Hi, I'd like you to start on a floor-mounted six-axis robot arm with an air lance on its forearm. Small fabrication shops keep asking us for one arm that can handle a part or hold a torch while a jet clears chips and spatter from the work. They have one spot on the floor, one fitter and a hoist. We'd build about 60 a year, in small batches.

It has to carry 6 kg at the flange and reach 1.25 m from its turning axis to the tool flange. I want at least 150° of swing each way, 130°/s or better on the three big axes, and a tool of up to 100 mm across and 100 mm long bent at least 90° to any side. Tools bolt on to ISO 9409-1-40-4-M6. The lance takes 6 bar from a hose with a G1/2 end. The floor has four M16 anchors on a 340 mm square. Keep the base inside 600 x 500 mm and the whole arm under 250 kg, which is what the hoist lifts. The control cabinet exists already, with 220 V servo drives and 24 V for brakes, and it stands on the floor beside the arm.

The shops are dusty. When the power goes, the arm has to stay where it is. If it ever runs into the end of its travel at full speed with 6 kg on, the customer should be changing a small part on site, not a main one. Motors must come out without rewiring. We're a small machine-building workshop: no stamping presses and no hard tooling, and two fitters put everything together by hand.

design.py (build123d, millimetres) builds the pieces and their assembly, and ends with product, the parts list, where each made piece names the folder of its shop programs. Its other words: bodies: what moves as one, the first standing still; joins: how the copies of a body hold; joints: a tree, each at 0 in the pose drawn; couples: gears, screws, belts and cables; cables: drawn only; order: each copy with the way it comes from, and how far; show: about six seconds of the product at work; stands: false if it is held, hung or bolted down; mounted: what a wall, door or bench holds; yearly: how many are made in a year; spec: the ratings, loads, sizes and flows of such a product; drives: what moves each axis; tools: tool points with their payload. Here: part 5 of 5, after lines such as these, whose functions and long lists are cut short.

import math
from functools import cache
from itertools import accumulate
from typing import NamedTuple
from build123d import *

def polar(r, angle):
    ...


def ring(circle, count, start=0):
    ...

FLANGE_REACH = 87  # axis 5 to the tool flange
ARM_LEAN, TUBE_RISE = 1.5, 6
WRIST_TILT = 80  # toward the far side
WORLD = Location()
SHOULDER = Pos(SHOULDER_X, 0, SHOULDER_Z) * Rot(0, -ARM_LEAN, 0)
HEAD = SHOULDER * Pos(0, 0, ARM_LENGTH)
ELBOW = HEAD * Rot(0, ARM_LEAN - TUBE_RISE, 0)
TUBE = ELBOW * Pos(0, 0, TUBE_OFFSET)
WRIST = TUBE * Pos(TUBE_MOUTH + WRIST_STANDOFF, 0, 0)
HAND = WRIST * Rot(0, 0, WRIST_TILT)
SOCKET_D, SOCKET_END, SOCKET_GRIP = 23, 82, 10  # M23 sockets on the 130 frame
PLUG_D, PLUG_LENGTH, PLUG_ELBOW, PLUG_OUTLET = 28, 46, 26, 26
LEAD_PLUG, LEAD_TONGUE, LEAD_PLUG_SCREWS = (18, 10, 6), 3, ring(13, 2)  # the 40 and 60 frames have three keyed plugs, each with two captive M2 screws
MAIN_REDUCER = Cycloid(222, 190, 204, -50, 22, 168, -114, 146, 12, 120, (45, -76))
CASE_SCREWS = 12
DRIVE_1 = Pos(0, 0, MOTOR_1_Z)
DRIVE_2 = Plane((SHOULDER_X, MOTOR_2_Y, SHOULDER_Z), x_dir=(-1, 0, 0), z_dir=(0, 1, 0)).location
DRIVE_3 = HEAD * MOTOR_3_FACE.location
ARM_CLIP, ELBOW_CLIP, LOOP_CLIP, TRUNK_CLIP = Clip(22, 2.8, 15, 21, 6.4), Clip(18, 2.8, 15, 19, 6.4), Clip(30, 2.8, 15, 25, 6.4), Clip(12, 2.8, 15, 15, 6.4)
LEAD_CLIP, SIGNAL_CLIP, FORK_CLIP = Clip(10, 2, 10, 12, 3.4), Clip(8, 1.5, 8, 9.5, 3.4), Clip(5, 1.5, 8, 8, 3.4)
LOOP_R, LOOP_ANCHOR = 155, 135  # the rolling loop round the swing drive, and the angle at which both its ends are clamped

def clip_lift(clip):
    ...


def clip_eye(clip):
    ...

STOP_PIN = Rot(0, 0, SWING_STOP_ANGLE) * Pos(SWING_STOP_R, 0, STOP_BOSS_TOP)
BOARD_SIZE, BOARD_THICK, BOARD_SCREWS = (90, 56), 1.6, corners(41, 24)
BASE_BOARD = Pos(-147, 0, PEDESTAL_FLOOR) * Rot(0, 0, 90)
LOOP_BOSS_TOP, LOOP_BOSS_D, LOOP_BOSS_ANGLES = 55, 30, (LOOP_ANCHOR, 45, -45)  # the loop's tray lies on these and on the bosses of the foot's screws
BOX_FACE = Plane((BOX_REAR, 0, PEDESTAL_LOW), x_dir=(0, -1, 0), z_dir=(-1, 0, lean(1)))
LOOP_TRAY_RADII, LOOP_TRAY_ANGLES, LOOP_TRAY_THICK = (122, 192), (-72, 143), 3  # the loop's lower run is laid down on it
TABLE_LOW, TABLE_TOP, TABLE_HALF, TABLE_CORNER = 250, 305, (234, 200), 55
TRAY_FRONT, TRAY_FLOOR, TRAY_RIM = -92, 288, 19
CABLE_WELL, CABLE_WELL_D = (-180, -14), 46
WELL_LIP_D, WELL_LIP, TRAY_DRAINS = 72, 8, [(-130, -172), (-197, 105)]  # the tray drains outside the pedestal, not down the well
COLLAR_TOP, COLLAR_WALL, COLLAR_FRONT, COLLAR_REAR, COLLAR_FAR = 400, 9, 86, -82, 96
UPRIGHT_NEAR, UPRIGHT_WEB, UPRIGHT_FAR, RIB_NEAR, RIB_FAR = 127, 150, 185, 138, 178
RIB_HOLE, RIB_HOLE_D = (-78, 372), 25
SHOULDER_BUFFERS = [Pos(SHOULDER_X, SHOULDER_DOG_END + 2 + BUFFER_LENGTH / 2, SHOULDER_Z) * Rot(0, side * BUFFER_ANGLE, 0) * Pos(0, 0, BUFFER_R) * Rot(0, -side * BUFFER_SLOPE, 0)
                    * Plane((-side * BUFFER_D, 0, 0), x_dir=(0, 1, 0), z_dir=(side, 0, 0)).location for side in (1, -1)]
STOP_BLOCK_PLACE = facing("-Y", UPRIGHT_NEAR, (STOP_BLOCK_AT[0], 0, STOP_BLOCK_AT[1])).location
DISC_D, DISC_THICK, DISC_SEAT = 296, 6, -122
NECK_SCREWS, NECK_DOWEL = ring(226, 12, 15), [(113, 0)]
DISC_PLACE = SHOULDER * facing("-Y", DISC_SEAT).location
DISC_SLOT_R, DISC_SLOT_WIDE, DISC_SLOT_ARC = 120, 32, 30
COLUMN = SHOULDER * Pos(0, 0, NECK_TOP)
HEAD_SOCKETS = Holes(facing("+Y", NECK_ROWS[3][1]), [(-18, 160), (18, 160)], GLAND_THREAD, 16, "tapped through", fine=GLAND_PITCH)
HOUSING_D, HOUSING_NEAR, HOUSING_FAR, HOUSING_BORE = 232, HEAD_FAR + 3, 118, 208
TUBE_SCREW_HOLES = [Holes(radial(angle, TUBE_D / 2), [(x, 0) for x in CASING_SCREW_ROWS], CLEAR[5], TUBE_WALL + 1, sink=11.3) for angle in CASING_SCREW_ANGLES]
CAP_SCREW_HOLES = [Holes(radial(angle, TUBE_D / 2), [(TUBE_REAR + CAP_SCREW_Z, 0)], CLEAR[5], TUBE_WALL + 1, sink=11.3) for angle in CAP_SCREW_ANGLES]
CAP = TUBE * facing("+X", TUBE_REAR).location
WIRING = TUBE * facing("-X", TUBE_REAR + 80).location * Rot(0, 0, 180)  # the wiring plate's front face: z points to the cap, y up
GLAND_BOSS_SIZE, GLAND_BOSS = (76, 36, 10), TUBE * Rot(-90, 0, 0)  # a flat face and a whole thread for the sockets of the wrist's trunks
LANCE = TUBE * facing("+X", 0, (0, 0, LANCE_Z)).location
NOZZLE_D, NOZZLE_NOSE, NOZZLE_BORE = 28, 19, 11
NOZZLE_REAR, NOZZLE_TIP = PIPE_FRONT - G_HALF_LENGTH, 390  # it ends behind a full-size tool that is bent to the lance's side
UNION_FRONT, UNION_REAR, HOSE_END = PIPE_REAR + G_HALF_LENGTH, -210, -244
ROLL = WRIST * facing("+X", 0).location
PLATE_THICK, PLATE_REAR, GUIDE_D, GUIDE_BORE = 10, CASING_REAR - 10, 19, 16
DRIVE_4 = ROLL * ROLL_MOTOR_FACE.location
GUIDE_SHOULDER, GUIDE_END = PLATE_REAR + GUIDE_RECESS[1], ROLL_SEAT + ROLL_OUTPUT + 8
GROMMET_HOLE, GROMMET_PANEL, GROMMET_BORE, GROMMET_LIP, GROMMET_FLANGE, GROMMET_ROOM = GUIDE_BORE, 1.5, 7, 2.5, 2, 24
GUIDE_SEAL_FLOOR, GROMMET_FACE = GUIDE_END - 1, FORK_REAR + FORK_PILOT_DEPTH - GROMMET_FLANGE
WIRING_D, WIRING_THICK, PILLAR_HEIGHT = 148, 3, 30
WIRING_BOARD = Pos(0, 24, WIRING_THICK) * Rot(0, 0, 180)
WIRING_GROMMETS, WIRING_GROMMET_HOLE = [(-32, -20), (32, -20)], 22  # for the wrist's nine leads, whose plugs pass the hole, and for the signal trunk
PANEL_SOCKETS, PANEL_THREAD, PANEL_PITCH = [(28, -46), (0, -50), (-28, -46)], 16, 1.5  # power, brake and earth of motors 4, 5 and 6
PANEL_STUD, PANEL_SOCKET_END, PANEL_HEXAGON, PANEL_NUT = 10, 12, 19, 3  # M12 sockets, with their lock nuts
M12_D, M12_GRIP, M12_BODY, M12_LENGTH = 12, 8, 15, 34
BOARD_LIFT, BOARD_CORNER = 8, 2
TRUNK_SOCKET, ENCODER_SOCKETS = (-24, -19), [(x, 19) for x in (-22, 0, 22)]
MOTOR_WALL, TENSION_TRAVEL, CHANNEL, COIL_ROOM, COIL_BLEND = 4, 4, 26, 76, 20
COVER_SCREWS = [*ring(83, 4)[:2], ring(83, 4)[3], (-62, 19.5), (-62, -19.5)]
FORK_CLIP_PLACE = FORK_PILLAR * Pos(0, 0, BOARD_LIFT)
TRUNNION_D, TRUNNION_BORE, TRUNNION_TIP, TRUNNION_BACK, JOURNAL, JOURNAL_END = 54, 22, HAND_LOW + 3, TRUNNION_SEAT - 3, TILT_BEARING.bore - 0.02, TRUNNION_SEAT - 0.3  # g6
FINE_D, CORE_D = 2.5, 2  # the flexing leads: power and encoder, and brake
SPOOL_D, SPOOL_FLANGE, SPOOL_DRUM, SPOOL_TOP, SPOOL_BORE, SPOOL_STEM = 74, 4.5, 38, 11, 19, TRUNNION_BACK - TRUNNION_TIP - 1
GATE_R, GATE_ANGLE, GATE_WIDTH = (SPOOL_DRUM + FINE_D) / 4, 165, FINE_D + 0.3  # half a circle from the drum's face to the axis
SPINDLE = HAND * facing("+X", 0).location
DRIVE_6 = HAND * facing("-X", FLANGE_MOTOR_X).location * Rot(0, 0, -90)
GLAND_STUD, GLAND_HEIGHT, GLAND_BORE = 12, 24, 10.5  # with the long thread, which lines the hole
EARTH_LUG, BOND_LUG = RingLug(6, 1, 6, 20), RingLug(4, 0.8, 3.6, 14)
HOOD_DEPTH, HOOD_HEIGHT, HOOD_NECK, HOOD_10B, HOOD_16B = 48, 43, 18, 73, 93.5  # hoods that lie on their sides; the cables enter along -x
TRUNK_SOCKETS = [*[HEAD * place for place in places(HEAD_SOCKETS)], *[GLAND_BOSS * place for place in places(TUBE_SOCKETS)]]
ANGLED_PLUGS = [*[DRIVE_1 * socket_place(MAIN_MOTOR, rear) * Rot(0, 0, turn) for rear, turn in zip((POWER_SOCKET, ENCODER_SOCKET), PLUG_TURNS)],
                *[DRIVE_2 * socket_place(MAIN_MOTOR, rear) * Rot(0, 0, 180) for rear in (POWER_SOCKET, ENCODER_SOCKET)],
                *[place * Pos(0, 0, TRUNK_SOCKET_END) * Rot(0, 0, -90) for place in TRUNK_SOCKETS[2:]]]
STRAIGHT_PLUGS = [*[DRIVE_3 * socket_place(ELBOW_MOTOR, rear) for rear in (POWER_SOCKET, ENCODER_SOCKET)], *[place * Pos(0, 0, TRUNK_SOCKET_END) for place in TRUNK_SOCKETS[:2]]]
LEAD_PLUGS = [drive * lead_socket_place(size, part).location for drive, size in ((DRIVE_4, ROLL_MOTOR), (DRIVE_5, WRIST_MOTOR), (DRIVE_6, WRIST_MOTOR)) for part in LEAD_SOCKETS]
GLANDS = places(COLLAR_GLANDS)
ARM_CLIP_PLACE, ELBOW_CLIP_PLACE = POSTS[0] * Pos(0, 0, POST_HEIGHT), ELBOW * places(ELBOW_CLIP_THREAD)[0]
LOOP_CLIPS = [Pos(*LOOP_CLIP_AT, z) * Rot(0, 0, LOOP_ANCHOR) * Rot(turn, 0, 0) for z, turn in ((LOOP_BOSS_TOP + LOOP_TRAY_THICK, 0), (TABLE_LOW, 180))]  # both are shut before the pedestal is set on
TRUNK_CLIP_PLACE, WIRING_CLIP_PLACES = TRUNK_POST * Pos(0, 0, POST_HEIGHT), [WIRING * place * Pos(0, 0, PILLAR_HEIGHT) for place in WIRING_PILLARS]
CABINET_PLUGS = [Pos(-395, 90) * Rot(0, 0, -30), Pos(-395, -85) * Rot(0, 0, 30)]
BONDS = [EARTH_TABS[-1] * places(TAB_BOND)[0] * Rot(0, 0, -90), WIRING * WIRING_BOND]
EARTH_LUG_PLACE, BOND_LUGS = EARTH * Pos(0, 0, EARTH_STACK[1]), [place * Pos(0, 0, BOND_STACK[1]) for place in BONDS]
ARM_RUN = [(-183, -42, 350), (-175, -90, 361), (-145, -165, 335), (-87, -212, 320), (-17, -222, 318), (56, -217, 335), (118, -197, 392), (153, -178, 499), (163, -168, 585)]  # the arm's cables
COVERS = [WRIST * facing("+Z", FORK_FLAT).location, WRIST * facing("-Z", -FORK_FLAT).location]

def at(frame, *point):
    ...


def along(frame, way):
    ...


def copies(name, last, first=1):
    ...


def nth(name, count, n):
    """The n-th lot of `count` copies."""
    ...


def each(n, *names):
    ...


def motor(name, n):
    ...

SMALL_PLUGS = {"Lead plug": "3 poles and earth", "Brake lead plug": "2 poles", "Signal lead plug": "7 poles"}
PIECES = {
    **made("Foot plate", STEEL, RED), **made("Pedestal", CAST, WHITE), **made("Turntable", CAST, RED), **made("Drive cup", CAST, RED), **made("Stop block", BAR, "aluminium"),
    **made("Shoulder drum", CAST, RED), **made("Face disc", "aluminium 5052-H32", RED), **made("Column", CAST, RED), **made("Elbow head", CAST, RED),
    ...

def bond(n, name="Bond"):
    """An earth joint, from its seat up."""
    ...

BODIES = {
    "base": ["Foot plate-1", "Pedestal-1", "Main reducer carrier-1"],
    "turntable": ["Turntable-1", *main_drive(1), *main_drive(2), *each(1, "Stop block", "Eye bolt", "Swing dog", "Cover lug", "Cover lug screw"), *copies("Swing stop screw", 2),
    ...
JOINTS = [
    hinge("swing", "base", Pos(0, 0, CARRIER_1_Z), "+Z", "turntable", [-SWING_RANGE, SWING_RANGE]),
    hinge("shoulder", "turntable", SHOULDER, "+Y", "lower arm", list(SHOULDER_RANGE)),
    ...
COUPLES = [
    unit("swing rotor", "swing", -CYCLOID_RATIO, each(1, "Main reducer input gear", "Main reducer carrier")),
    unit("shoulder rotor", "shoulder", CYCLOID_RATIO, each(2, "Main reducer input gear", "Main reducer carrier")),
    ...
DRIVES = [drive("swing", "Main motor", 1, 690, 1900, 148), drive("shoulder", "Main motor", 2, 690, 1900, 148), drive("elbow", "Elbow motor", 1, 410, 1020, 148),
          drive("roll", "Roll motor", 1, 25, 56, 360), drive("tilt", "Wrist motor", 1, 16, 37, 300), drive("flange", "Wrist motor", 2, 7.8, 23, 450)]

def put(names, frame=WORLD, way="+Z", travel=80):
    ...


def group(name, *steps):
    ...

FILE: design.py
def cycloid_groups(n, frame, size, copy):
    """A motor with its key, and a reducer with its O-rings."""
    # The input gear is sold with the reducer and so goes in with it; the shop screws it onto the motor first, and it comes out with the motor
    # The pilot's O-ring is stretched over the case into its groove
    return [group(f"motor {n}", put([*motor(f"{size} motor", copy), f"{size} motor rotor-{copy}"]), put(f"Motor key-{n}", frame, "+X", 20)),
            group(f"reducer {n}", put(each(copy, f"{size} reducer case", f"{size} reducer carrier", f"{size} reducer input gear")),
                  {"put": [f"{size} pilot O-ring-{copy}"], "in_place": "opened"}, put(f"{size} face O-ring-{copy}", frame, "-Z", 20))]


def cycloid_steps(n, frame):
    return [put(f"Shaft seal-{n}", frame, travel=120), put(f"Grease nipple-{n}", frame, travel=120), put(f"@motor {n}", frame, travel=200),
            put(nth("Motor screw", 4, n), frame, travel=240), put(f"@reducer {n}", frame, "-Z", 120), put(nth("Case screw", CASE_SCREWS, n), frame, "-Z"),
            put(f"Sealing ring-{n}", frame, "-Z"), put(f"Input gear screw-{n}", frame, "-Z")]


def hub_steps(screw_names, n, way, travel):
    """A carrier's screws, each with its washer."""
    first = (n - 1) * MAIN_REDUCER.output_screws + 1
    return [put(names, way=way, travel=travel) for names in (copies("Carrier washer", first + len(screw_names) - 1, first), screw_names)]


def board_steps(n, frame):
    return [put(nth("Board standoff", 4, n), frame, travel=240), put(f"Encoder board-{n}", frame, travel=240), put(nth("Board screw", 4, n), frame, travel=240)]


ORDER = [
    *cycloid_groups(1, DRIVE_1, "Main", 1), group("swing drive", put("Drive cup-1"), *cycloid_steps(1, DRIVE_1)),
    *cycloid_groups(2, DRIVE_2, "Main", 2), group("shoulder drive", put("Drive cup-2"), *cycloid_steps(2, DRIVE_2)),
    group("pedestal", put("Pedestal-1"), put("Drain plug-1", way="-X", travel=200), put("Diamond pin-1", travel=240), *board_steps(1, WORLD), *[put(name, travel=240) for name in bond(1, "Earth")],
          put("Cable post-2", travel=240), put("Loop tray-1", travel=240), put(["Loop clip-1", "Trunk clip-1"], travel=240),
          put([*copies("Loop tray screw", 3), "Clip screw-4"], travel=240), put("Stop pin-1"), put("Stop sleeve-1"), put("Stop pin screw-1", STOP_PIN, "+X"), put(copies("Dowel", 2), way="-Z")),
    group("base", put("Turntable-1"), put("Dowel-8", way="-Z"), put("@swing drive", way="-Z", travel=200), put(copies("Cup screw", 8), way="-Z", travel=220), put("Swing dog-1", way="-Z"),
          put(copies("Swing stop screw", 2), way="-Z"), put("Loop clip-2", way="-Z", travel=220), put("Clip screw-3", way="-Z", travel=220), put("@pedestal", way="-Z", travel=200),
          *hub_steps(copies("Carrier screw", 12), 1, "-Z", 100), put("Foot plate-1", way="-Z"), put(copies("Foot screw", 8), way="-Z")),
    put("@base"),
    *[{"put": [name], "path": [[0, -2 * SOCKET_GRIP, 0], [0, 0, COLLAR_TOP - TABLE_TOP]]} for name in each(1, "Angled motor plug", "Angled signal plug")],
    put(copies("Cable gland", 2), GLANDS[0], travel=30), put("Stop block-1", STOP_BLOCK_PLACE, travel=20), put(copies("Stop block screw", 2), STOP_BLOCK_PLACE), put("Eye bolt-1"),
    put("Cover lug-1"), put("Cover lug screw-1"), put("Dowel-9", DRIVE_2),
    *[put(names, place, travel=40) for n, place in enumerate(SHOULDER_BUFFERS, 1) for names in (f"Buffer-{n}", nth("Buffer screw", 2, n))],
    put("@shoulder drive", DRIVE_2, travel=240), put(nth("Cup screw", 8, 2), DRIVE_2), put(each(2, "Angled motor plug", "Angled signal plug"), ANGLED_PLUGS[2], travel=20),
    group("drum", put("Shoulder drum-1"), put("Diamond pin-2", way="+Y", travel=160), put("Drain plug-2", way="-Y", travel=160)),
    put("@drum", way="-Y", travel=360), *hub_steps(nth("Carrier screw", 12, 2), 2, "-Y", 160), put("Dowel-3", COLUMN),
    *cycloid_groups(3, DRIVE_3, "Elbow", 1),
    group("arm", put("Elbow head-1"), put("Dowel-4", HEAD, "-Z"), put("Column-1", HEAD, "-Z"), put(copies("Head screw", 8), HEAD, "-Z", 240), *cycloid_steps(3, DRIVE_3),
          put("Stop pad-1", HEAD, "-X"), put("Stop pad-2", HEAD, "+X"), put(each(1, "Trunk socket", "Signal socket"), way="+Y"),
          put(each(1, "Straight motor plug", "Straight signal plug"), HEAD, "-Z", 20)),
    put("@arm", COLUMN), *[{"put": [name], "path": [at(Rot(0, -ARM_LEAN, 0), 0, 0, 40), [x, y, 0]]} for name, (x, y) in zip(copies("Column screw", 12), NECK_SCREWS)],
    put("Face disc-1", DISC_PLACE), put(copies("Disc screw", 6), DISC_PLACE), put("Cable post-1", DISC_PLACE), put("Cable clip-1", DISC_PLACE), put("Clip screw-1", DISC_PLACE),
    group("housing", put("Elbow housing-1"), put("Diamond pin-3", way="-Y", travel=100), put("Drain plug-3", way="+Y")),
    put("@housing", way="+Y", travel=200), *hub_steps(copies("Elbow carrier screw", 8), 3, "+Y", 80), put("Elbow clip-1", way="+Y"), put("Clip screw-2", way="+Y"), put(copies("Dowel", 6, 5), ELBOW),
    group("tube", put("Tube-1"), put("Saddle-1", TUBE, "-Z"), put(copies("Lance lug", 2), TUBE), put("Gland boss-1", GLAND_BOSS), put(copies("Earth tab", 4), WIRING, travel=100)),
    put("@tube", TUBE), put(copies("Saddle screw", 4), TUBE, "-Z", 50), put(each(2, "Trunk socket", "Signal socket"), way="+Y"),
    put(["Straight trunk plug-1", "Straight signal plug-2", "Angled trunk plug-1", "Angled signal plug-3"], way="+Y", travel=20),
    group("motor 4", put([*motor("Roll motor", 1), "Roll motor rotor-1"]), put("Pinion key-1", DRIVE_4, "+X"), put("Roll pinion-1", DRIVE_4, "-Z"), put("Hub set screw-1", DRIVE_4, "+X")),
    group("motor 5", put([*motor("Wrist motor", 1), "Wrist motor rotor-1"]), put("Pulley-1", WRIST), put("Hub set screw-2", WRIST, "+X")),
    group("spindle", put("Flange motor plate-1"), put("Motor seal-1", DRIVE_6), put([*motor("Wrist motor", 2), "Wrist motor rotor-2"], DRIVE_6), put(copies("Flange motor screw", 4), SPINDLE),
          put(each(1, "Flange reducer housing", "Flange reducer output", "Flange reducer wave generator"), SPINDLE), put("Wave generator set screw-1", SPINDLE, "+Y"),
          put("Key hole plug-1", SPINDLE, "+Y")),
    group("tilt shaft", put("Tilt shaft-1"), put("Tilt key-1", WRIST, "+X", 20), put(each(1, "Pulley bearing inner ring", "Pulley bearing outer ring"), WRIST)),
    group("tilt unit", put(each(1, "Tilt reducer housing", "Tilt reducer output", "Tilt reducer wave generator")), put("@tilt shaft", WRIST),
          put(each(1, "Shaft bearing inner ring", "Shaft bearing outer ring"), WRIST, "-Z"), put("Tilt cap-1", WRIST)),
    group("fork", put("Wrist fork-1"), put("Seal collar-1", ROLL, "-Z", 100), put("Tilt housing-1", HAND, "+X", 130), put("@tilt unit", WRIST),
          put(copies("Tilt reducer screw", 8), WRIST), put(copies("Tilt output screw", 8), WRIST, "-Z", 120), put(each(1, "Tilt bearing inner ring", "Tilt bearing outer ring"), WRIST, "-Z"),
          *[put(names, WRIST, "-Z") for names in ("Trunnion-1", copies("Trunnion screw", 4), "Lead spool-1", "Board standoff-9")],
          put("@motor 5", WRIST, "-Z", 140), put(copies("Tilt motor screw", 4), WRIST),
          # The belt does not pass over a fitted pulley's rim. With the motor slid in, it is hung on the motor's pulley, and the second pulley goes onto its shaft inside the loop.
          put("Pulley-2", WRIST), {"put": ["Belt-1"], "in_place": "wound"}, put("Hub set screw-3", WRIST, "+X")),  # pulley and belt go on as one, and the belt is then tensioned
    # The leads of motors 5 and 6 are a harness with plugs at both ends. Its small plugs are passed through the guide and the roll flange, and drawn into the fork as that is set on.
    group("motor plate", put("Roll motor plate-1"), put("Cable guide-1", ROLL, "-Z", 100), put(each(4, "Grease nipple", "Drain plug"), ROLL, "-Z")),
    group("roll flange", put("Roll flange-1"), put("Grommet-1", ROLL), put("Guide seal-1", ROLL, "-Z")),
    group("tool flange", put("Tool flange-1"), put("Flange dowel-1", SPINDLE, "-Z")),
    group("wrist", put("Wrist casing-1"), put(each(1, "Roll reducer housing", "Roll reducer output", "Roll reducer wave generator"), ROLL, travel=160),
          put(copies("Roll reducer screw", 12), ROLL, travel=140), put("Roll gear-1", ROLL, "-Z"), put(copies("Roll gear screw", 6), ROLL, "-Z"),
          put("@roll flange", ROLL, travel=120), put(copies("Roll flange screw", 8), ROLL, travel=120), put("Dowel-7", ROLL, travel=120),
          put("Mouth seal-1", ROLL), put("@fork", ROLL, travel=100), put(copies("Fork screw", 4), ROLL, "-Z", 110), put(copies("Bulkhead plug", 4), ROLL, "-Z"),
          put("@motor plate", ROLL, "-Z", 100), put(copies("Plate screw", 4), ROLL, "-Z"), put("@motor 4", ROLL, "-Z"), put(copies("Roll motor screw", 4), ROLL, "-Z", 130),
          put("@spindle", SPINDLE, travel=120), put(copies("Flange reducer screw", 8), SPINDLE), put("@tool flange", SPINDLE),
          put(copies("Tool flange screw", 8), SPINDLE), *[put(each(n + 1, *SMALL_PLUGS), LEAD_PLUGS[3 * n], travel=60) for n in range(3)],
          *[put(names, WRIST, "-Z") for names in ("Spool lid-1", copies("Spool screw", 2), "Fork clip-1", "Lead clip screw-4")],
          put("Hand cover-1", HAND, "-Y"), put(copies("Hand cover screw", 4), HAND, "-Y"),
          *[put(names, place) for n, place in enumerate(COVERS, 1) for names in (f"Wrist cover-{n}", nth("Cover screw", len(COVER_SCREWS), n))]),
    put("@wrist", ROLL, travel=330), *[put(nth("Casing screw", 2, n + 1), TUBE * holes.plane.location, travel=20) for n, holes in enumerate(TUBE_SCREW_HOLES)],
    group("wiring", put("Wiring plate-1"), *board_steps(2, WIRING), put(copies("Panel socket", 3), WIRING), put(copies("Panel nut", 3), WIRING, "-Z"), put(copies("Plate grommet", 2), WIRING),
          *[put(f"Lead pillar-{n}", place) for n, place in enumerate(WIRING_CLIP_PLACES, 1)], *[put(name, BONDS[1]) for name in bond(2)],
          put(["Lead clip-2", "Signal clip-1"], WIRING, "-Z"), put(copies("Lead clip screw", 3, 2), WIRING, "-Z")),
    put("@wiring", WIRING, travel=140), put(copies("Wiring plate screw", 3), WIRING, travel=100), *[put(name, WIRING) for name in bond(1)], put(copies("Wrist plug", 3), WIRING, travel=100),
    put("Lead clip-1", WIRING), put("Lead clip screw-1", WIRING),
    group("cap", put("Tube cap-1"), {"put": ["Cap O-ring-1"], "in_place": "opened"}), put("@cap", CAP, "-Z"),
    *[put(f"Tube cap screw-{n + 1}", TUBE * holes.plane.location, travel=20) for n, holes in enumerate(CAP_SCREW_HOLES)],
    put("Lance pipe-1", LANCE, travel=530), put(copies("Lance set screw", 4), way="-Y"), put("Nozzle-1", LANCE),
    put("Hose union-1", LANCE, "-Z"), put("Hose end-1", LANCE, "-Z"), put("Window lid-1", BOX_FACE.location), put(copies("Window lid screw", 4), BOX_FACE.location),
    put(["Cabinet plug-1", "Signal plug-1"]), {"put": copies("Cable tie", 2), "in_place": "tied"},
]


def route(body, frame, *points):
    return [(body, Vector(at(frame, *point))) for point in points]


def bent(body, frame, radius, *corners):
    """A way of straights with a bend at each corner: the start, middle and end of each bend, with the line that the cable follows there."""
    corners, points = [Vector(at(frame, *corner)) for corner in corners], []
    for before, corner, after in zip(corners, corners[1:], corners[2:]):
        back, on = (before - corner).normalized(), (after - corner).normalized()
        half = math.radians(back.get_angle(on)) / 2
        reach, rise = radius / math.tan(half), radius / math.sin(half) - radius
        points += [(body, corner + back * reach, -back), (body, corner + (back + on).normalized() * rise, (on - back).normalized()), (body, corner + on * reach, on)]
    return points


def beside(line, a, b, side=(1, 0, 0)):
    """One cable of a bundle: it keeps its place, a toward `side` and b across, along the bundle's middle line."""
    points, first = [], Vector(side)
    for k, (body, point) in enumerate(line):
        heading = (line[min(k + 1, len(line) - 1)][1] - line[max(k - 1, 0)][1]).normalized()
        first = (first - heading * first.dot(heading)).normalized()
        points.append((body, point + first * a + heading.cross(first) * b))
    return points


def cable(d, line, finish="#f0641e plastic"):
    line = [point for point, before in zip(line, [None, *line]) if not before or (point[1] - before[1]).length > 1]

    def heading(k):
        before, here, after = line[max(k - 1, 0)][1], line[k][1], line[min(k + 1, len(line) - 1)][1]
        way = sum((leg.normalized() / leg.length for leg in (here - before, after - here) if leg.length), Vector()).normalized()
        return line[k][2] * math.copysign(1, line[k][2].dot(way)) if len(line[k]) > 2 else way

    return {"d": d, "finish": finish, "through": [[body, [round(v, 1) for v in point], [round(v, 3) for v in heading(k)]] for k, (body, point, *_) in enumerate(line)]}


def through_clip(body, place, clip, aside=0):
    return route(body, place * clip_eye(clip), (aside, -clip.width, 0), (aside, clip.width, 0))


POWER_D, SIGNAL_D, LEAD_D, GREEN_YELLOW, BLACK = 10, 8, 4, "green-yellow plastic", "black plastic"
LOOP_LOW, LOOP_HIGH = LOOP_BOSS_TOP + LOOP_TRAY_THICK + clip_lift(LOOP_CLIP), TABLE_LOW - clip_lift(LOOP_CLIP)
LOOP_RUN, LOOP_BEND = 90, (LOOP_HIGH - LOOP_LOW) / 2  # degrees from the clips to the bend, which rolls on by half of the swing
LOOP_ARC = math.radians(LOOP_RUN) * LOOP_R
LOOP_LENGTH = 2 * LOOP_ARC + math.pi * LOOP_BEND
GUARD_WIRE, GUARD_PITCH, GUARD_START = 2.5, 15, 20  # the spring guard that carries the loop
WELL = Pos(*CABLE_WELL)
# How the cables pack: eight in the swing loop, seven of them round the wrist's signal trunk; four up the arm; the wrist's nine leads at the wiring plate, and six of them through axis 4.
IN_LOOP = {"signal 1": polar(11, 0), "signal 2": polar(11, 42), "power 2": polar(10, 92), "wrist power": polar(10, 151), "signal 3": polar(11, 201), "power 3": polar(10, 251),
           "power 1": polar(10, 310), "wrist signal": (0, 0)}
IN_ARM = {"power 3": (2, -4.6), "wrist power": (-2, 4.6), "signal 3": (-6.9, -3), "wrist signal": (6.9, 3)}
IN_ROLL = {"power 5": polar(2.3, 150), "signal 5": polar(2.3, 215), "brake 5": polar(2.3, 272), "power 6": polar(2.3, 30), "signal 6": polar(2.3, -35), "brake 6": polar(2.3, 90)}
AT_PLATE = {"power 4": (2, 1.9), "signal 4": (-2, 1.9), "brake 4": (3.8, -0.6), "power 5": (-3.5, -0.9), "signal 5": (2.2, -2.9), "brake 5": (-1.1, -1), "power 6": (-2.2, -2.9),
            "signal 6": (1.2, -1), "brake 6": (0, -3.9)}


def on_loop(s):
    """The loop's middle line, s along it from the turntable's clip."""
    ahead, rise = polar(LOOP_BEND, 90 - math.degrees(min(max(s - LOOP_ARC, 0) / LOOP_BEND, math.pi)))
    past = math.degrees((min(s, LOOP_ARC, LOOP_LENGTH - s) + ahead) / LOOP_R)
    return "turntable" if s <= LOOP_LENGTH / 2 else "base", Vector(*polar(LOOP_R, LOOP_ANCHOR - past), LOOP_LOW + LOOP_BEND + rise)


SWING_LOOP = [*route("turntable", WELL, (0, 0, TRAY_FLOOR + WELL_LIP), (0, 0, TRAY_FLOOR - 10)), *route("turntable", WORLD, (*polar(175, 178), LOOP_HIGH + 14), (*polar(162, 162), LOOP_HIGH)),
              *through_clip("turntable", LOOP_CLIPS[1], LOOP_CLIP), *[on_loop(LOOP_LENGTH * k / 16) for k in range(1, 16)], *through_clip("base", LOOP_CLIPS[0], LOOP_CLIP)]


def loop_guard():
    """A spring wire wound tight round the loop, from clip to clip."""
    line = [on_loop(s) for s in (GUARD_START + k * GUARD_PITCH / 4 for k in range(int(4 * (LOOP_LENGTH - 2 * GUARD_START) / GUARD_PITCH)))]
    quarters = [beside(line, *place, (0, 0, 1)) for place in ring(LOOP_CLIP.d + GUARD_WIRE, 4)]
    return [quarters[k % 4][k] for k in range(len(line))]


def from_base(name, end):
    """A cable from its end in the base to its place in the well."""
    x, y = IN_LOOP[name]
    return [*end, *beside(SWING_LOOP, x, -y)[::-1]]


def from_plug(n, y, z):
    side, neck = (1, -1)[n], HOOD_DEPTH / 2 + HOOD_NECK
    return [*route("base", CABINET_PLUGS[n], (neck, y, HOOD_HEIGHT / 2 + z), (neck + 16, y, HOOD_HEIGHT / 2 + z + 3)),
            *route("base", WORLD, (-306, 42 * side + y, 60 + z), (-270, 22 * side + y, 88 + z), (-215, 14 * side + 8 + y, 92 + z), (-166 - 8 * side - y, 48 + 4 * side + y, LOOP_LOW + 4 + z))]


def from_board(socket, *more):
    return [*route("base", BASE_BOARD * Pos(*socket, BOARD_LIFT + BOARD_THICK), (0, 0, 0), (0, 0, 8)), *route("base", WORLD, *more)]


def through_gland(body, n):
    return route(body, GLANDS[n], (0, 0, GLAND_HEIGHT + 6), (0, 0, 0), (0, 0, -GLAND_STUD - 1))


def into_plug(body, place, angled=True):
    return route(body, place, *([(-PLUG_OUTLET - 8, 0, PLUG_ELBOW), (-PLUG_OUTLET, 0, PLUG_ELBOW)] if angled else [(0, 0, PLUG_LENGTH + 15), (0, 0, PLUG_LENGTH)]))


ARM_BUNDLE = [*route("turntable", WELL * Pos(-4, -4), (0, 0, TRAY_FLOOR + WELL_LIP), (0, -3, 318)), *route("turntable", WORLD, *ARM_RUN[:-1]), *through_clip("lower arm", ARM_CLIP_PLACE, ARM_CLIP),
              *route("lower arm", SHOULDER, (-14, -171, 70), (-6, -156, 106), (0, DISC_SEAT, DISC_SLOT_R), (0, -85, 128), (0, -55, 160), (0, -28, 250), (0, -4, 345), (0, 0, 385))]


def up_the_arm(name, end):
    return [*from_base(name, end), *beside(ARM_BUNDLE, *IN_ARM[name])[1:]]


def at_trunk_socket(body, n):
    return route(body, TRUNK_SOCKETS[n], (0, 0, -GLAND_STUD), (0, 0, -GLAND_STUD - 5))


def into_head_socket(n):
    x = HEAD_SOCKETS.points[n][0]
    return [*route("lower arm", HEAD, (x / 2, 10, -205), (0.8 * x, 32, -173)), *at_trunk_socket("lower arm", n)[::-1]]


def over_the_elbow(n):
    """A jumper with a plug at each end: from the head's neck, by a bow that is longer than the elbow's range asks and the clip on its axis, to the tube."""
    (x, drop), aside = HEAD_SOCKETS.points[n], (-SIGNAL_D / 2, POWER_D / 2)[n]
    eye_x, eye_y = aside - ELBOW_CLIP.offset, HOUSING_FAR + clip_lift(ELBOW_CLIP)
    bow = bent("lower arm", HEAD, 40, (x, 180, -drop), (x, 240, -drop), (x, 240, -70), (eye_x, eye_y, -70), (eye_x, eye_y, -ELBOW_CLIP.width))
    return [*into_plug("lower arm", STRAIGHT_PLUGS[2 + n], False)[::-1], *bow[:-1], *through_clip("forearm", ELBOW_CLIP_PLACE, ELBOW_CLIP, aside)[::-1],
            *route("forearm", ELBOW, (x / 2 - 12, 132, 105)), *into_plug("forearm", ANGLED_PLUGS[4 + n])]


def on_wiring(*points):
    return route("forearm", WIRING, *points)


def on_board(socket):
    return at(WIRING_BOARD, *socket, BOARD_LIFT + BOARD_THICK)


def into_lug(place):
    return route("forearm", place * Pos(BOND_LUG.end, 0, BOND_LUG.barrel / 2), (6, 0, 0.5), (0, 0, 0))


def at_lead_plug(body, n):
    return route(body, LEAD_PLUGS[n] * Pos(-LEAD_PLUG[0] / 2, 0, LEAD_PLUG[2] / 2), (-2, 0, 0), (0, 0, 0))


def round_tube(x, r, angle):
    return x, *polar(r, angle)


POWER_CORES = through_clip("forearm", WIRING_CLIP_PLACES[1], LEAD_CLIP)  # behind its clip the power trunk is stripped, and its cores part
LEAD_CLIP_Z, WRIST_PLUG_END = WIRING_THICK + PILLAR_HEIGHT + clip_lift(LEAD_CLIP), WIRING_THICK + PANEL_SOCKET_END + M12_LENGTH


def from_plate(name):
    """A lead of the wrist: from its plug through the clip behind the wiring plate, and on through the grommet."""
    kind, n = name.split()[0], int(name[-1]) - 4
    (a, b), (x, y), radius, turn = AT_PLATE[name], WIRING_GROMMETS[0], (13, 9, 9)[n], (21, 21, 17)[n]
    way_in, clip, corner = (x - b, y + a, -14), (0, y + a, LEAD_CLIP_Z + b), (turn, y + a, LEAD_CLIP_Z + b)
    if kind == "signal":
        u, v, z = on_board(ENCODER_SOCKETS[n])
        way = [*[(turn, v - 3 * n + 3, LEAD_CLIP_Z - 8 + 6 * n)] * (n > 0), (u, v, LEAD_CLIP_Z - 8 + 6 * n if n else LEAD_CLIP_Z), (u, v, z)]
    else:
        u, v = PANEL_SOCKETS[n][0] + (1.2, -1.8)[kind == "brake"], PANEL_SOCKETS[n][1]
        way = [(turn, y + a, WRIST_PLUG_END + 21 - 2 * n), (u, v, WRIST_PLUG_END + 21 - 2 * n), (u, v, WRIST_PLUG_END)]
    return [*on_wiring(way_in, (x - b, y + a, -4)), *bent("forearm", WIRING, 20 + b, way_in, (x - b, y + a, LEAD_CLIP_Z + b), clip), *bent("forearm", WIRING, radius, clip, corner, *way),
            *on_wiring(way[-1])][::-1]


# The leads of motors 5 and 6 take the roll in a free coil and the guide, some 900 long between the plate's clip and the grommet: 210 degrees a metre.
COIL_R, COIL_START, COIL_PITCH, COIL_TURNS = 27, -12, 32, 3
ROLL_BUNDLE = [*route("forearm", TUBE, (-92, 24, -20), (-56, -2, -12), round_tube(COIL_START - 14, 24, -150)),
               *route("forearm", TUBE, *[round_tube(COIL_START + COIL_PITCH * k / 6, COIL_R, 60 * k - 90) for k in range(6 * COIL_TURNS + 1)], (98, 19, -15), (118, 10, -3), (150, 0, 0)),
               *route("forearm", WRIST, (PLATE_REAR - 20, 0, 0), (PLATE_REAR + 10, 0, 0)), *route("fork", WRIST, (GUIDE_END - 10, 0, 0), (GUIDE_END, 0, 0), (GROMMET_FACE + GROMMET_FLANGE, 0, 0))]


def through_roll(name):
    y, z = IN_ROLL[name]
    return [*from_plate(name), *beside(ROLL_BUNDLE[::-1], y, -z, (0, 1, 0))[::-1]]


def to_motor_4(n, name):
    """A lead along the bottom of the tube, and up to its plug."""
    end = at_lead_plug("forearm", n)
    x = (TUBE.inverse() * Pos(end[0][1])).position.X
    line = route("forearm", TUBE, (-98, 28, -34), (-50, 10, -60), (10, -16, -68), (70, -32, -58))
    return [*from_plate(name), *beside(line, (4, 0.5, -3)[n], 0, (0, 1, 0)), *route("forearm", TUBE, (x - 22, -34, -26), (x - 2, -33.5, 10)), *end]


def to_motor_5(n, name, *points):
    return [*through_roll(name), *route("fork", WRIST, *points), *at_lead_plug("fork", 3 + n)]


# The leads of motor 6 take the tilt side by side in a flat spiral, some 290 long, which winds and unwinds like a clock spring between the fork's clip and the spool's gate.
# They flex at 8 diameters' radius or more, and lie still in the trunnion and the hand.
SPIRAL_RADII, SPIRAL_START, SPIRAL_STEPS = (COIL_ROOM / 2 - 2, 2 * GATE_R), 150, 14
SPIRAL_SWEEP = 360 + (SPIRAL_START - WRIST_TILT + GATE_ANGLE) % 360


def to_motor_6(n, name, in_clip, level, past_gate):
    feed = [*route("fork", WRIST, (GROMMET_FACE, 1, 0), (-147, -3, -2), (-142, -16, -9), (-130, -29, -22), (-110, -28, -38), (-90, -8, -50)), *through_clip("fork", WRIST * FORK_CLIP_PLACE, FORK_CLIP)[::-1]]
    outer, inner = SPIRAL_RADII
    spiral = [("fork" if 2 * k < SPIRAL_STEPS else "hand", Vector(at(WRIST, *polar(outer - (outer - inner) * share ** 2, SPIRAL_START - SPIRAL_SWEEP * share), TRUNNION_BACK - level)))
              for k in range(SPIRAL_STEPS + 1) for share in [k / SPIRAL_STEPS]]
    gate = [Vector(*polar(2 * GATE_R * math.cos(math.radians(angle)), -GATE_ANGLE - angle), TRUNNION_BACK - level) for angle in (20, 40, 58)]
    stem = gate[-1] + Vector(polar(past_gate, -GATE_ANGLE - 2 * 58 - 100))
    x, y, z = at(HAND.inverse() * LEAD_PLUGS[6 + n], -LEAD_PLUG[0] / 2, 0, LEAD_PLUG[2] / 2)
    under_motor = [(stem.X, stem.Y, -24), *[(-10 - n, 4 * n - 24, -19.5)] * (n > 0), (x, y, -18.5), (x, y, z)]
    return [*through_roll(name), *beside(feed, *in_clip, along(WRIST, "+Z"))[1:], *spiral, *route("hand", HAND, *gate[:-1]), *bent("hand", HAND, 8, gate[-1], stem, *under_motor), *route("hand", HAND, (x, y, z))]


CABLES = [
    # motor 1
    cable(POWER_D, [*from_base("power 1", from_plug(0, -5, 5)), *route("turntable", WORLD, (-168, -16, 335), (-160, -44, 378), (-130, -92, 376), (-104, -121, 362)), *through_gland("turntable", 0),
                    *bent("turntable", WORLD, 32, (-32, -128, 359), (-20, -128, 359), (18, -144, 383), (67, -144, 383), (67, -108, 328), (26, -108, 328)), *into_plug("turntable", ANGLED_PLUGS[0])[1:]]),
    cable(SIGNAL_D, [*from_base("signal 1", from_board(ENCODER_SOCKETS[0], (-156, -6, 80), (-137, 40, 80))), *route("turntable", WORLD, (-169, -30, 324), (-153, -58, 346), (-128, -98, 338), (-102, -120, 330)),
                     *through_gland("turntable", 1), *route("turntable", WORLD, (-10, -134, 333), (4, -151, 352), (10, -157, 382), (21, -154, 416), (46, -146, 446), (72, -126, 448), (66, -109, 420)),
                     *into_plug("turntable", ANGLED_PLUGS[1])]),

    # motor 2
    *[cable(d, [*from_base(name, end), *route("turntable", Pos(n * POWER_D, 0, 0), (-178, 2, 326), (-152, 42, 362), (-103, 102, 372), (RIB_HOLE[0] - 5, RIB_NEAR - 4, RIB_HOLE[1]),
                                              (RIB_HOLE[0] - 5, UPRIGHT_WEB + 8, RIB_HOLE[1]), (-56, 202 + 20 * n, 390), (20, 226 + 42 * n, 455), (100, 228 + 46 * n, 490)),
                *into_plug("turntable", ANGLED_PLUGS[2 + n])])
      for n, name, d, end in ((0, "power 2", POWER_D, from_plug(0, -5, -5)), (1, "signal 2", SIGNAL_D, from_board(ENCODER_SOCKETS[1], (-155, 15, 73), (-140, 52, 69))))],
    # motor 3
    cable(POWER_D, [*up_the_arm("power 3", from_plug(0, 5, 5)),
                    *route("lower arm", HEAD, (11, -9, -204), (-22, -40, -174), (-44, -82, -176), (-60, -108, -208), (-54, -120, -246), (-26, -127, -256), (-3, -128, -226)),
                    *into_plug("lower arm", STRAIGHT_PLUGS[0], False)]),
    cable(SIGNAL_D, [*up_the_arm("signal 3", from_board(ENCODER_SOCKETS[2], (-160, 20, 85), (-159, 40, 105), (-160, 84, 95))),
                     *route("lower arm", HEAD, (7, -20, -207), (16, -42, -178), (24, -80, -180), (28, -104, -215), (33, -118, -268), (35, -148, -292), (30, -174, -262), (10, -176, -195)),
                     *into_plug("lower arm", STRAIGHT_PLUGS[1], False)]),
    # the trunks to the wrist, each in three lengths: to a socket in the head, over the elbow, and from a socket in the tube to a clip on the wiring plate
    cable(POWER_D, [*up_the_arm("wrist power", from_plug(0, 5, -5)), *into_head_socket(0)]),
    cable(SIGNAL_D, [*up_the_arm("wrist signal", from_plug(1, 5, 0)), *into_head_socket(1)]),
    cable(POWER_D, over_the_elbow(0)), cable(SIGNAL_D, over_the_elbow(1)),
    cable(POWER_D, [*at_trunk_socket("forearm", 2), *bent("forearm", TUBE, 32, (-20, 66, 0), (-20, 40, 0), (-34, 16, 62), (-103, 0, 62), (-103, 0, 10)), *POWER_CORES]),
    cable(SIGNAL_D, [*at_trunk_socket("forearm", 3), *bent("forearm", TUBE, 26, (20, 66, 0), (20, 44, 0), (14, 16, 46), (-24, -32, 50), (-104.5, -32, 50), (-104.5, -32, 0)),
                     *bent("forearm", WIRING, 27, (32, 12, -35.5), (*WIRING_GROMMETS[1], -35.5), (*WIRING_GROMMETS[1], 52), (*on_board(TRUNK_SOCKET)[:2], 52), on_board(TRUNK_SOCKET)),
                     *on_wiring(on_board(TRUNK_SOCKET))]),
    # the trunk to the board in the pedestal, and the protective earth
    cable(SIGNAL_D, [*from_plug(1, -5, 0)[:4], *route("base", WORLD, (-231, -34, 79)), *through_clip("base", TRUNK_CLIP_PLACE, TRUNK_CLIP, 2)[::-1],
                     *route("base", BASE_BOARD * Pos(*TRUNK_SOCKET, BOARD_LIFT + BOARD_THICK), (-4, 12, 26), (0, 0, 0))]),
    cable(LEAD_D, [*from_plug(0, 0, 12)[:4], *route("base", WORLD, (-231, 6, 103), (-223, -37, 83)), *through_clip("base", TRUNK_CLIP_PLACE, TRUNK_CLIP, -4)[::-1],
                   *route("base", EARTH_LUG_PLACE * Pos(EARTH_LUG.end, 0, EARTH_LUG.barrel / 2), (36, 2, -8), (12, 0, -1), (0, 0, 0))], GREEN_YELLOW),
    cable(GUARD_WIRE, loop_guard(), "stainless steel"),
    # the power trunk's cores: to the three sockets, and to the bonds of the tube and the plate
    *[cable(LEAD_D, [POWER_CORES[1], *on_wiring((0.4 * x, (y - 20) / 2, -35), (0.9 * x, y + 2, -24), (x, y, -12), (x, y, WIRING_THICK - PANEL_STUD))], BLACK) for x, y in PANEL_SOCKETS],
    cable(CORE_D, [POWER_CORES[1], *on_wiring((-8, -30, -40), (-30, -22, -36), (-52, 2, -20), (-61, 14, 2), (-44, 19, 18), (-26, 10, 33), (-30, 9, 43)), *into_lug(BOND_LUGS[0])], GREEN_YELLOW),
    cable(CORE_D, [POWER_CORES[1], *on_wiring((-6, -26, -35), (-19, -25, -28), (-21, -10, -10)), *into_lug(BOND_LUGS[1])], GREEN_YELLOW),
    # motors 4, 5 and 6; the fourth core of each power lead earths the motor and what it is screwed to
    cable(LEAD_D, to_motor_4(0, "power 4")), cable(CORE_D, to_motor_4(1, "brake 4"), BLACK), cable(LEAD_D, to_motor_4(2, "signal 4")),
    cable(FINE_D, to_motor_5(0, "power 5", (-148, 2, 0), (-144, 12, -3), (-139, 21, -6))),
    cable(CORE_D, to_motor_5(1, "brake 5", (-149, 2, -6), (-145, 11, -17), (-139, 21, -25)), BLACK),
    cable(FINE_D, to_motor_5(2, "signal 5", (-148, 0, -7), (-145, 7, -26), (-140, 19, -42))),
    cable(FINE_D, to_motor_6(0, "power 6", (1.2, -0.3), SPOOL_FLANGE + 1.2, 9)),
    cable(CORE_D, to_motor_6(1, "brake 6", (0, 1.4), SPOOL_FLANGE + 5.5, 13.5), BLACK),
    cable(FINE_D, to_motor_6(2, "signal 6", (-1.2, -0.3), SPOOL_FLANGE + 3.4, 11.5)),
    cable(28, [*route("forearm", LANCE, (0, 0, HOSE_END), (0, -1, HOSE_END - 8)),
               *route("forearm", WORLD, (-160, -6, 1512), (-184, -28, 1440), (-176, -62, 1345), (-150, -110, 1221), (-84, -165, 1026)),
               *route("base", WORLD, (6, -205, 822), (110, -232, 629), (212, -242, 449), (303, -226, 258), (355, -170, 120), (410, -70, 28), (425, 60, 14), (350, 225, 14), (170, 325, 14), (-41, 338, 14),
                      (-157, 310, 14), (-310, 253, 14), (-480, 230, 14))], "stainless steel"),
]

PAYLOAD_KG = 6  # beside the lance
GREASE_BAR, LANCE_BAR = 0.3, 6  # in the reducers' grease rooms, and in the lance

product = {
    "name": "Six-axis arm with a tubular forearm and lance",
    "yearly": 60,
    "pieces": PIECES,
    "bodies": BODIES,
    "joins": [*[[name, "Tube-1", "weld"] for name in ("Saddle-1", "Lance lug-1", "Lance lug-2", "Gland boss-1", *copies("Earth tab", 4))],  # MAG fillet welds
              *[[name, "Elbow head-1", "glue"] for name in copies("Stop pad", 2)], ["Seal collar-1", "Wrist fork-1", "glue"], ["Tilt bearing outer ring-1", "Wrist fork-1", "glue"],
              *[[f"Dowel-{n + 1}", f"{name}-1", "press"] for n, name in enumerate(("Pedestal", "Pedestal", "Shoulder drum", "Elbow head", "Elbow housing", "Elbow housing", "Roll flange",
                                                                                   "Turntable", "Turntable"))],
              *[[f"Diamond pin-{n + 1}", f"{name}-1", "press"] for n, name in enumerate(("Pedestal", "Shoulder drum", "Elbow housing"))],
              *[[f"Shaft seal-{n + 1}", name, "press"] for n, name in enumerate(("Drive cup-1", "Drive cup-2", "Elbow head-1"))],
              ["Mouth seal-1", "Wrist casing-1", "press"], ["Guide seal-1", "Roll flange-1", "press"], ["Flange dowel-1", "Tool flange-1", "press"],
              ["Cable guide-1", "Roll motor plate-1", "press"], ["Motor seal-1", "Flange motor plate-1", "press"],
              ["Stop sleeve-1", "Stop pin-1", "press"]],
    "joints": JOINTS,
    "couples": COUPLES,
    "drives": DRIVES,
    "tools": [{"on": "Tool flange-1", "at": at(SPINDLE, 0, 0, FLANGE_REACH), "payload_kg": PAYLOAD_KG}],
    # Supply, from the cabinet (380 V, 5 kVA, left out) by the two plugs behind the pedestal:
    # - six servo drives, 220 V three-phase: 9.3 A (28 peak) to motors 1 and 2 and 5.6 A (17) to motor 3, each by three 40 A poles of the power plug and its own 4 x 1.5 mm2 cable;
    #   1.6 A (5) to motor 4 and 1.1 A (3.3) to motors 5 and 6, by nine 10 A poles, 0.5 mm2 cores of the wrist's power trunk, an M12 socket each on the wiring plate, and a lead to the motor's plug.
    # - 24 V, 5 A for the brakes (0.8 A on axes 1 to 3, 0.3 A on the wrist's), switched by the drives' brake outputs: twelve 10 A poles, a pair in the power cable of each main motor,
    #   and three pairs in the wrist's trunk, one to each M12 socket.
    # - 5 V, 0.5 A for each encoder board, by the signal plug. A board passes it and one RS-485 pair to three encoders, which read the thermistors, and backs their turn counts up from its
    #   3.6 V lithium cell; a 0.22 F capacitor holds them for ten minutes while the cell is changed, through the pedestal's window or with the tube's cap off.
    # - protective earth, 6 mm2, by the power plug's leading contact to its own screw in the pedestal. The fourth core of each power cable earths its motor and the casting that it
    #   is screwed to; the trunk's earth cores go to the M12 sockets and to a screw each on the tube, with its lance, and on the wiring plate.
    # Motor power (8 poles), the wrist's power trunk (17) and the encoder lines (12) have M23 inserts of their own, so no plug fits a socket of another voltage.
    # The cabinet's breaker guards the supply and a fuse the 24 V; each drive trips on over-current, on I2t and on its motor's thermistor.
    # The emergency stop and the pendant's enabling switch open the cabinet's safety relay, which cuts the drives' power and the 24 V, so that all brakes close.
    "cables": CABLES,
    "order": ORDER,
    "show": [{"move": {"swing": -50, "shoulder": 35, "elbow": 10, "tilt": -80}, "seconds": 1.3},
             {"move": {"swing": -50, "shoulder": 45, "elbow": -15, "roll": -90, "tilt": -20, "flange": 180}, "seconds": 1},
             {"move": {"swing": 60, "shoulder": 45, "elbow": -15, "roll": -180, "tilt": 20, "flange": -180}, "seconds": 2},
             {"move": {"swing": 0, "shoulder": 0, "elbow": 0, "roll": 0, "tilt": 0, "flange": 0}, "seconds": 1.7}],
    "stands": False,
    "mounted": ["Foot plate-1"],
    "spec": {"grams": 177000,
             "mates": [["Tool flange-1", "PCD 40"], ["Foot plate-1", "holes 340"], ["Lance pipe-1", "G1/2"]],
             "loads": [*[{"in": name, "bar": GREASE_BAR} for name in ("Drive cup-1", "Drive cup-2", "Shoulder drum-1", "Elbow head-1")], {"in": "Lance pipe-1", "bar": LANCE_BAR},
                       *[{"joint": axis["joint"], "newton_metres": axis["peak"]} for axis in DRIVES], {"on": "Tool flange-1", "newtons": round(9.81 * PAYLOAD_KG), "way": [0, 0, -1]}],
             "flows": [{"of": "air", "bar": LANCE_BAR, "in": at(LANCE, 0, 0, HOSE_END + 3), "out": at(LANCE, 0, 0, NOZZLE_TIP - 3), "bore": NOZZLE_BORE - 1}]},
}
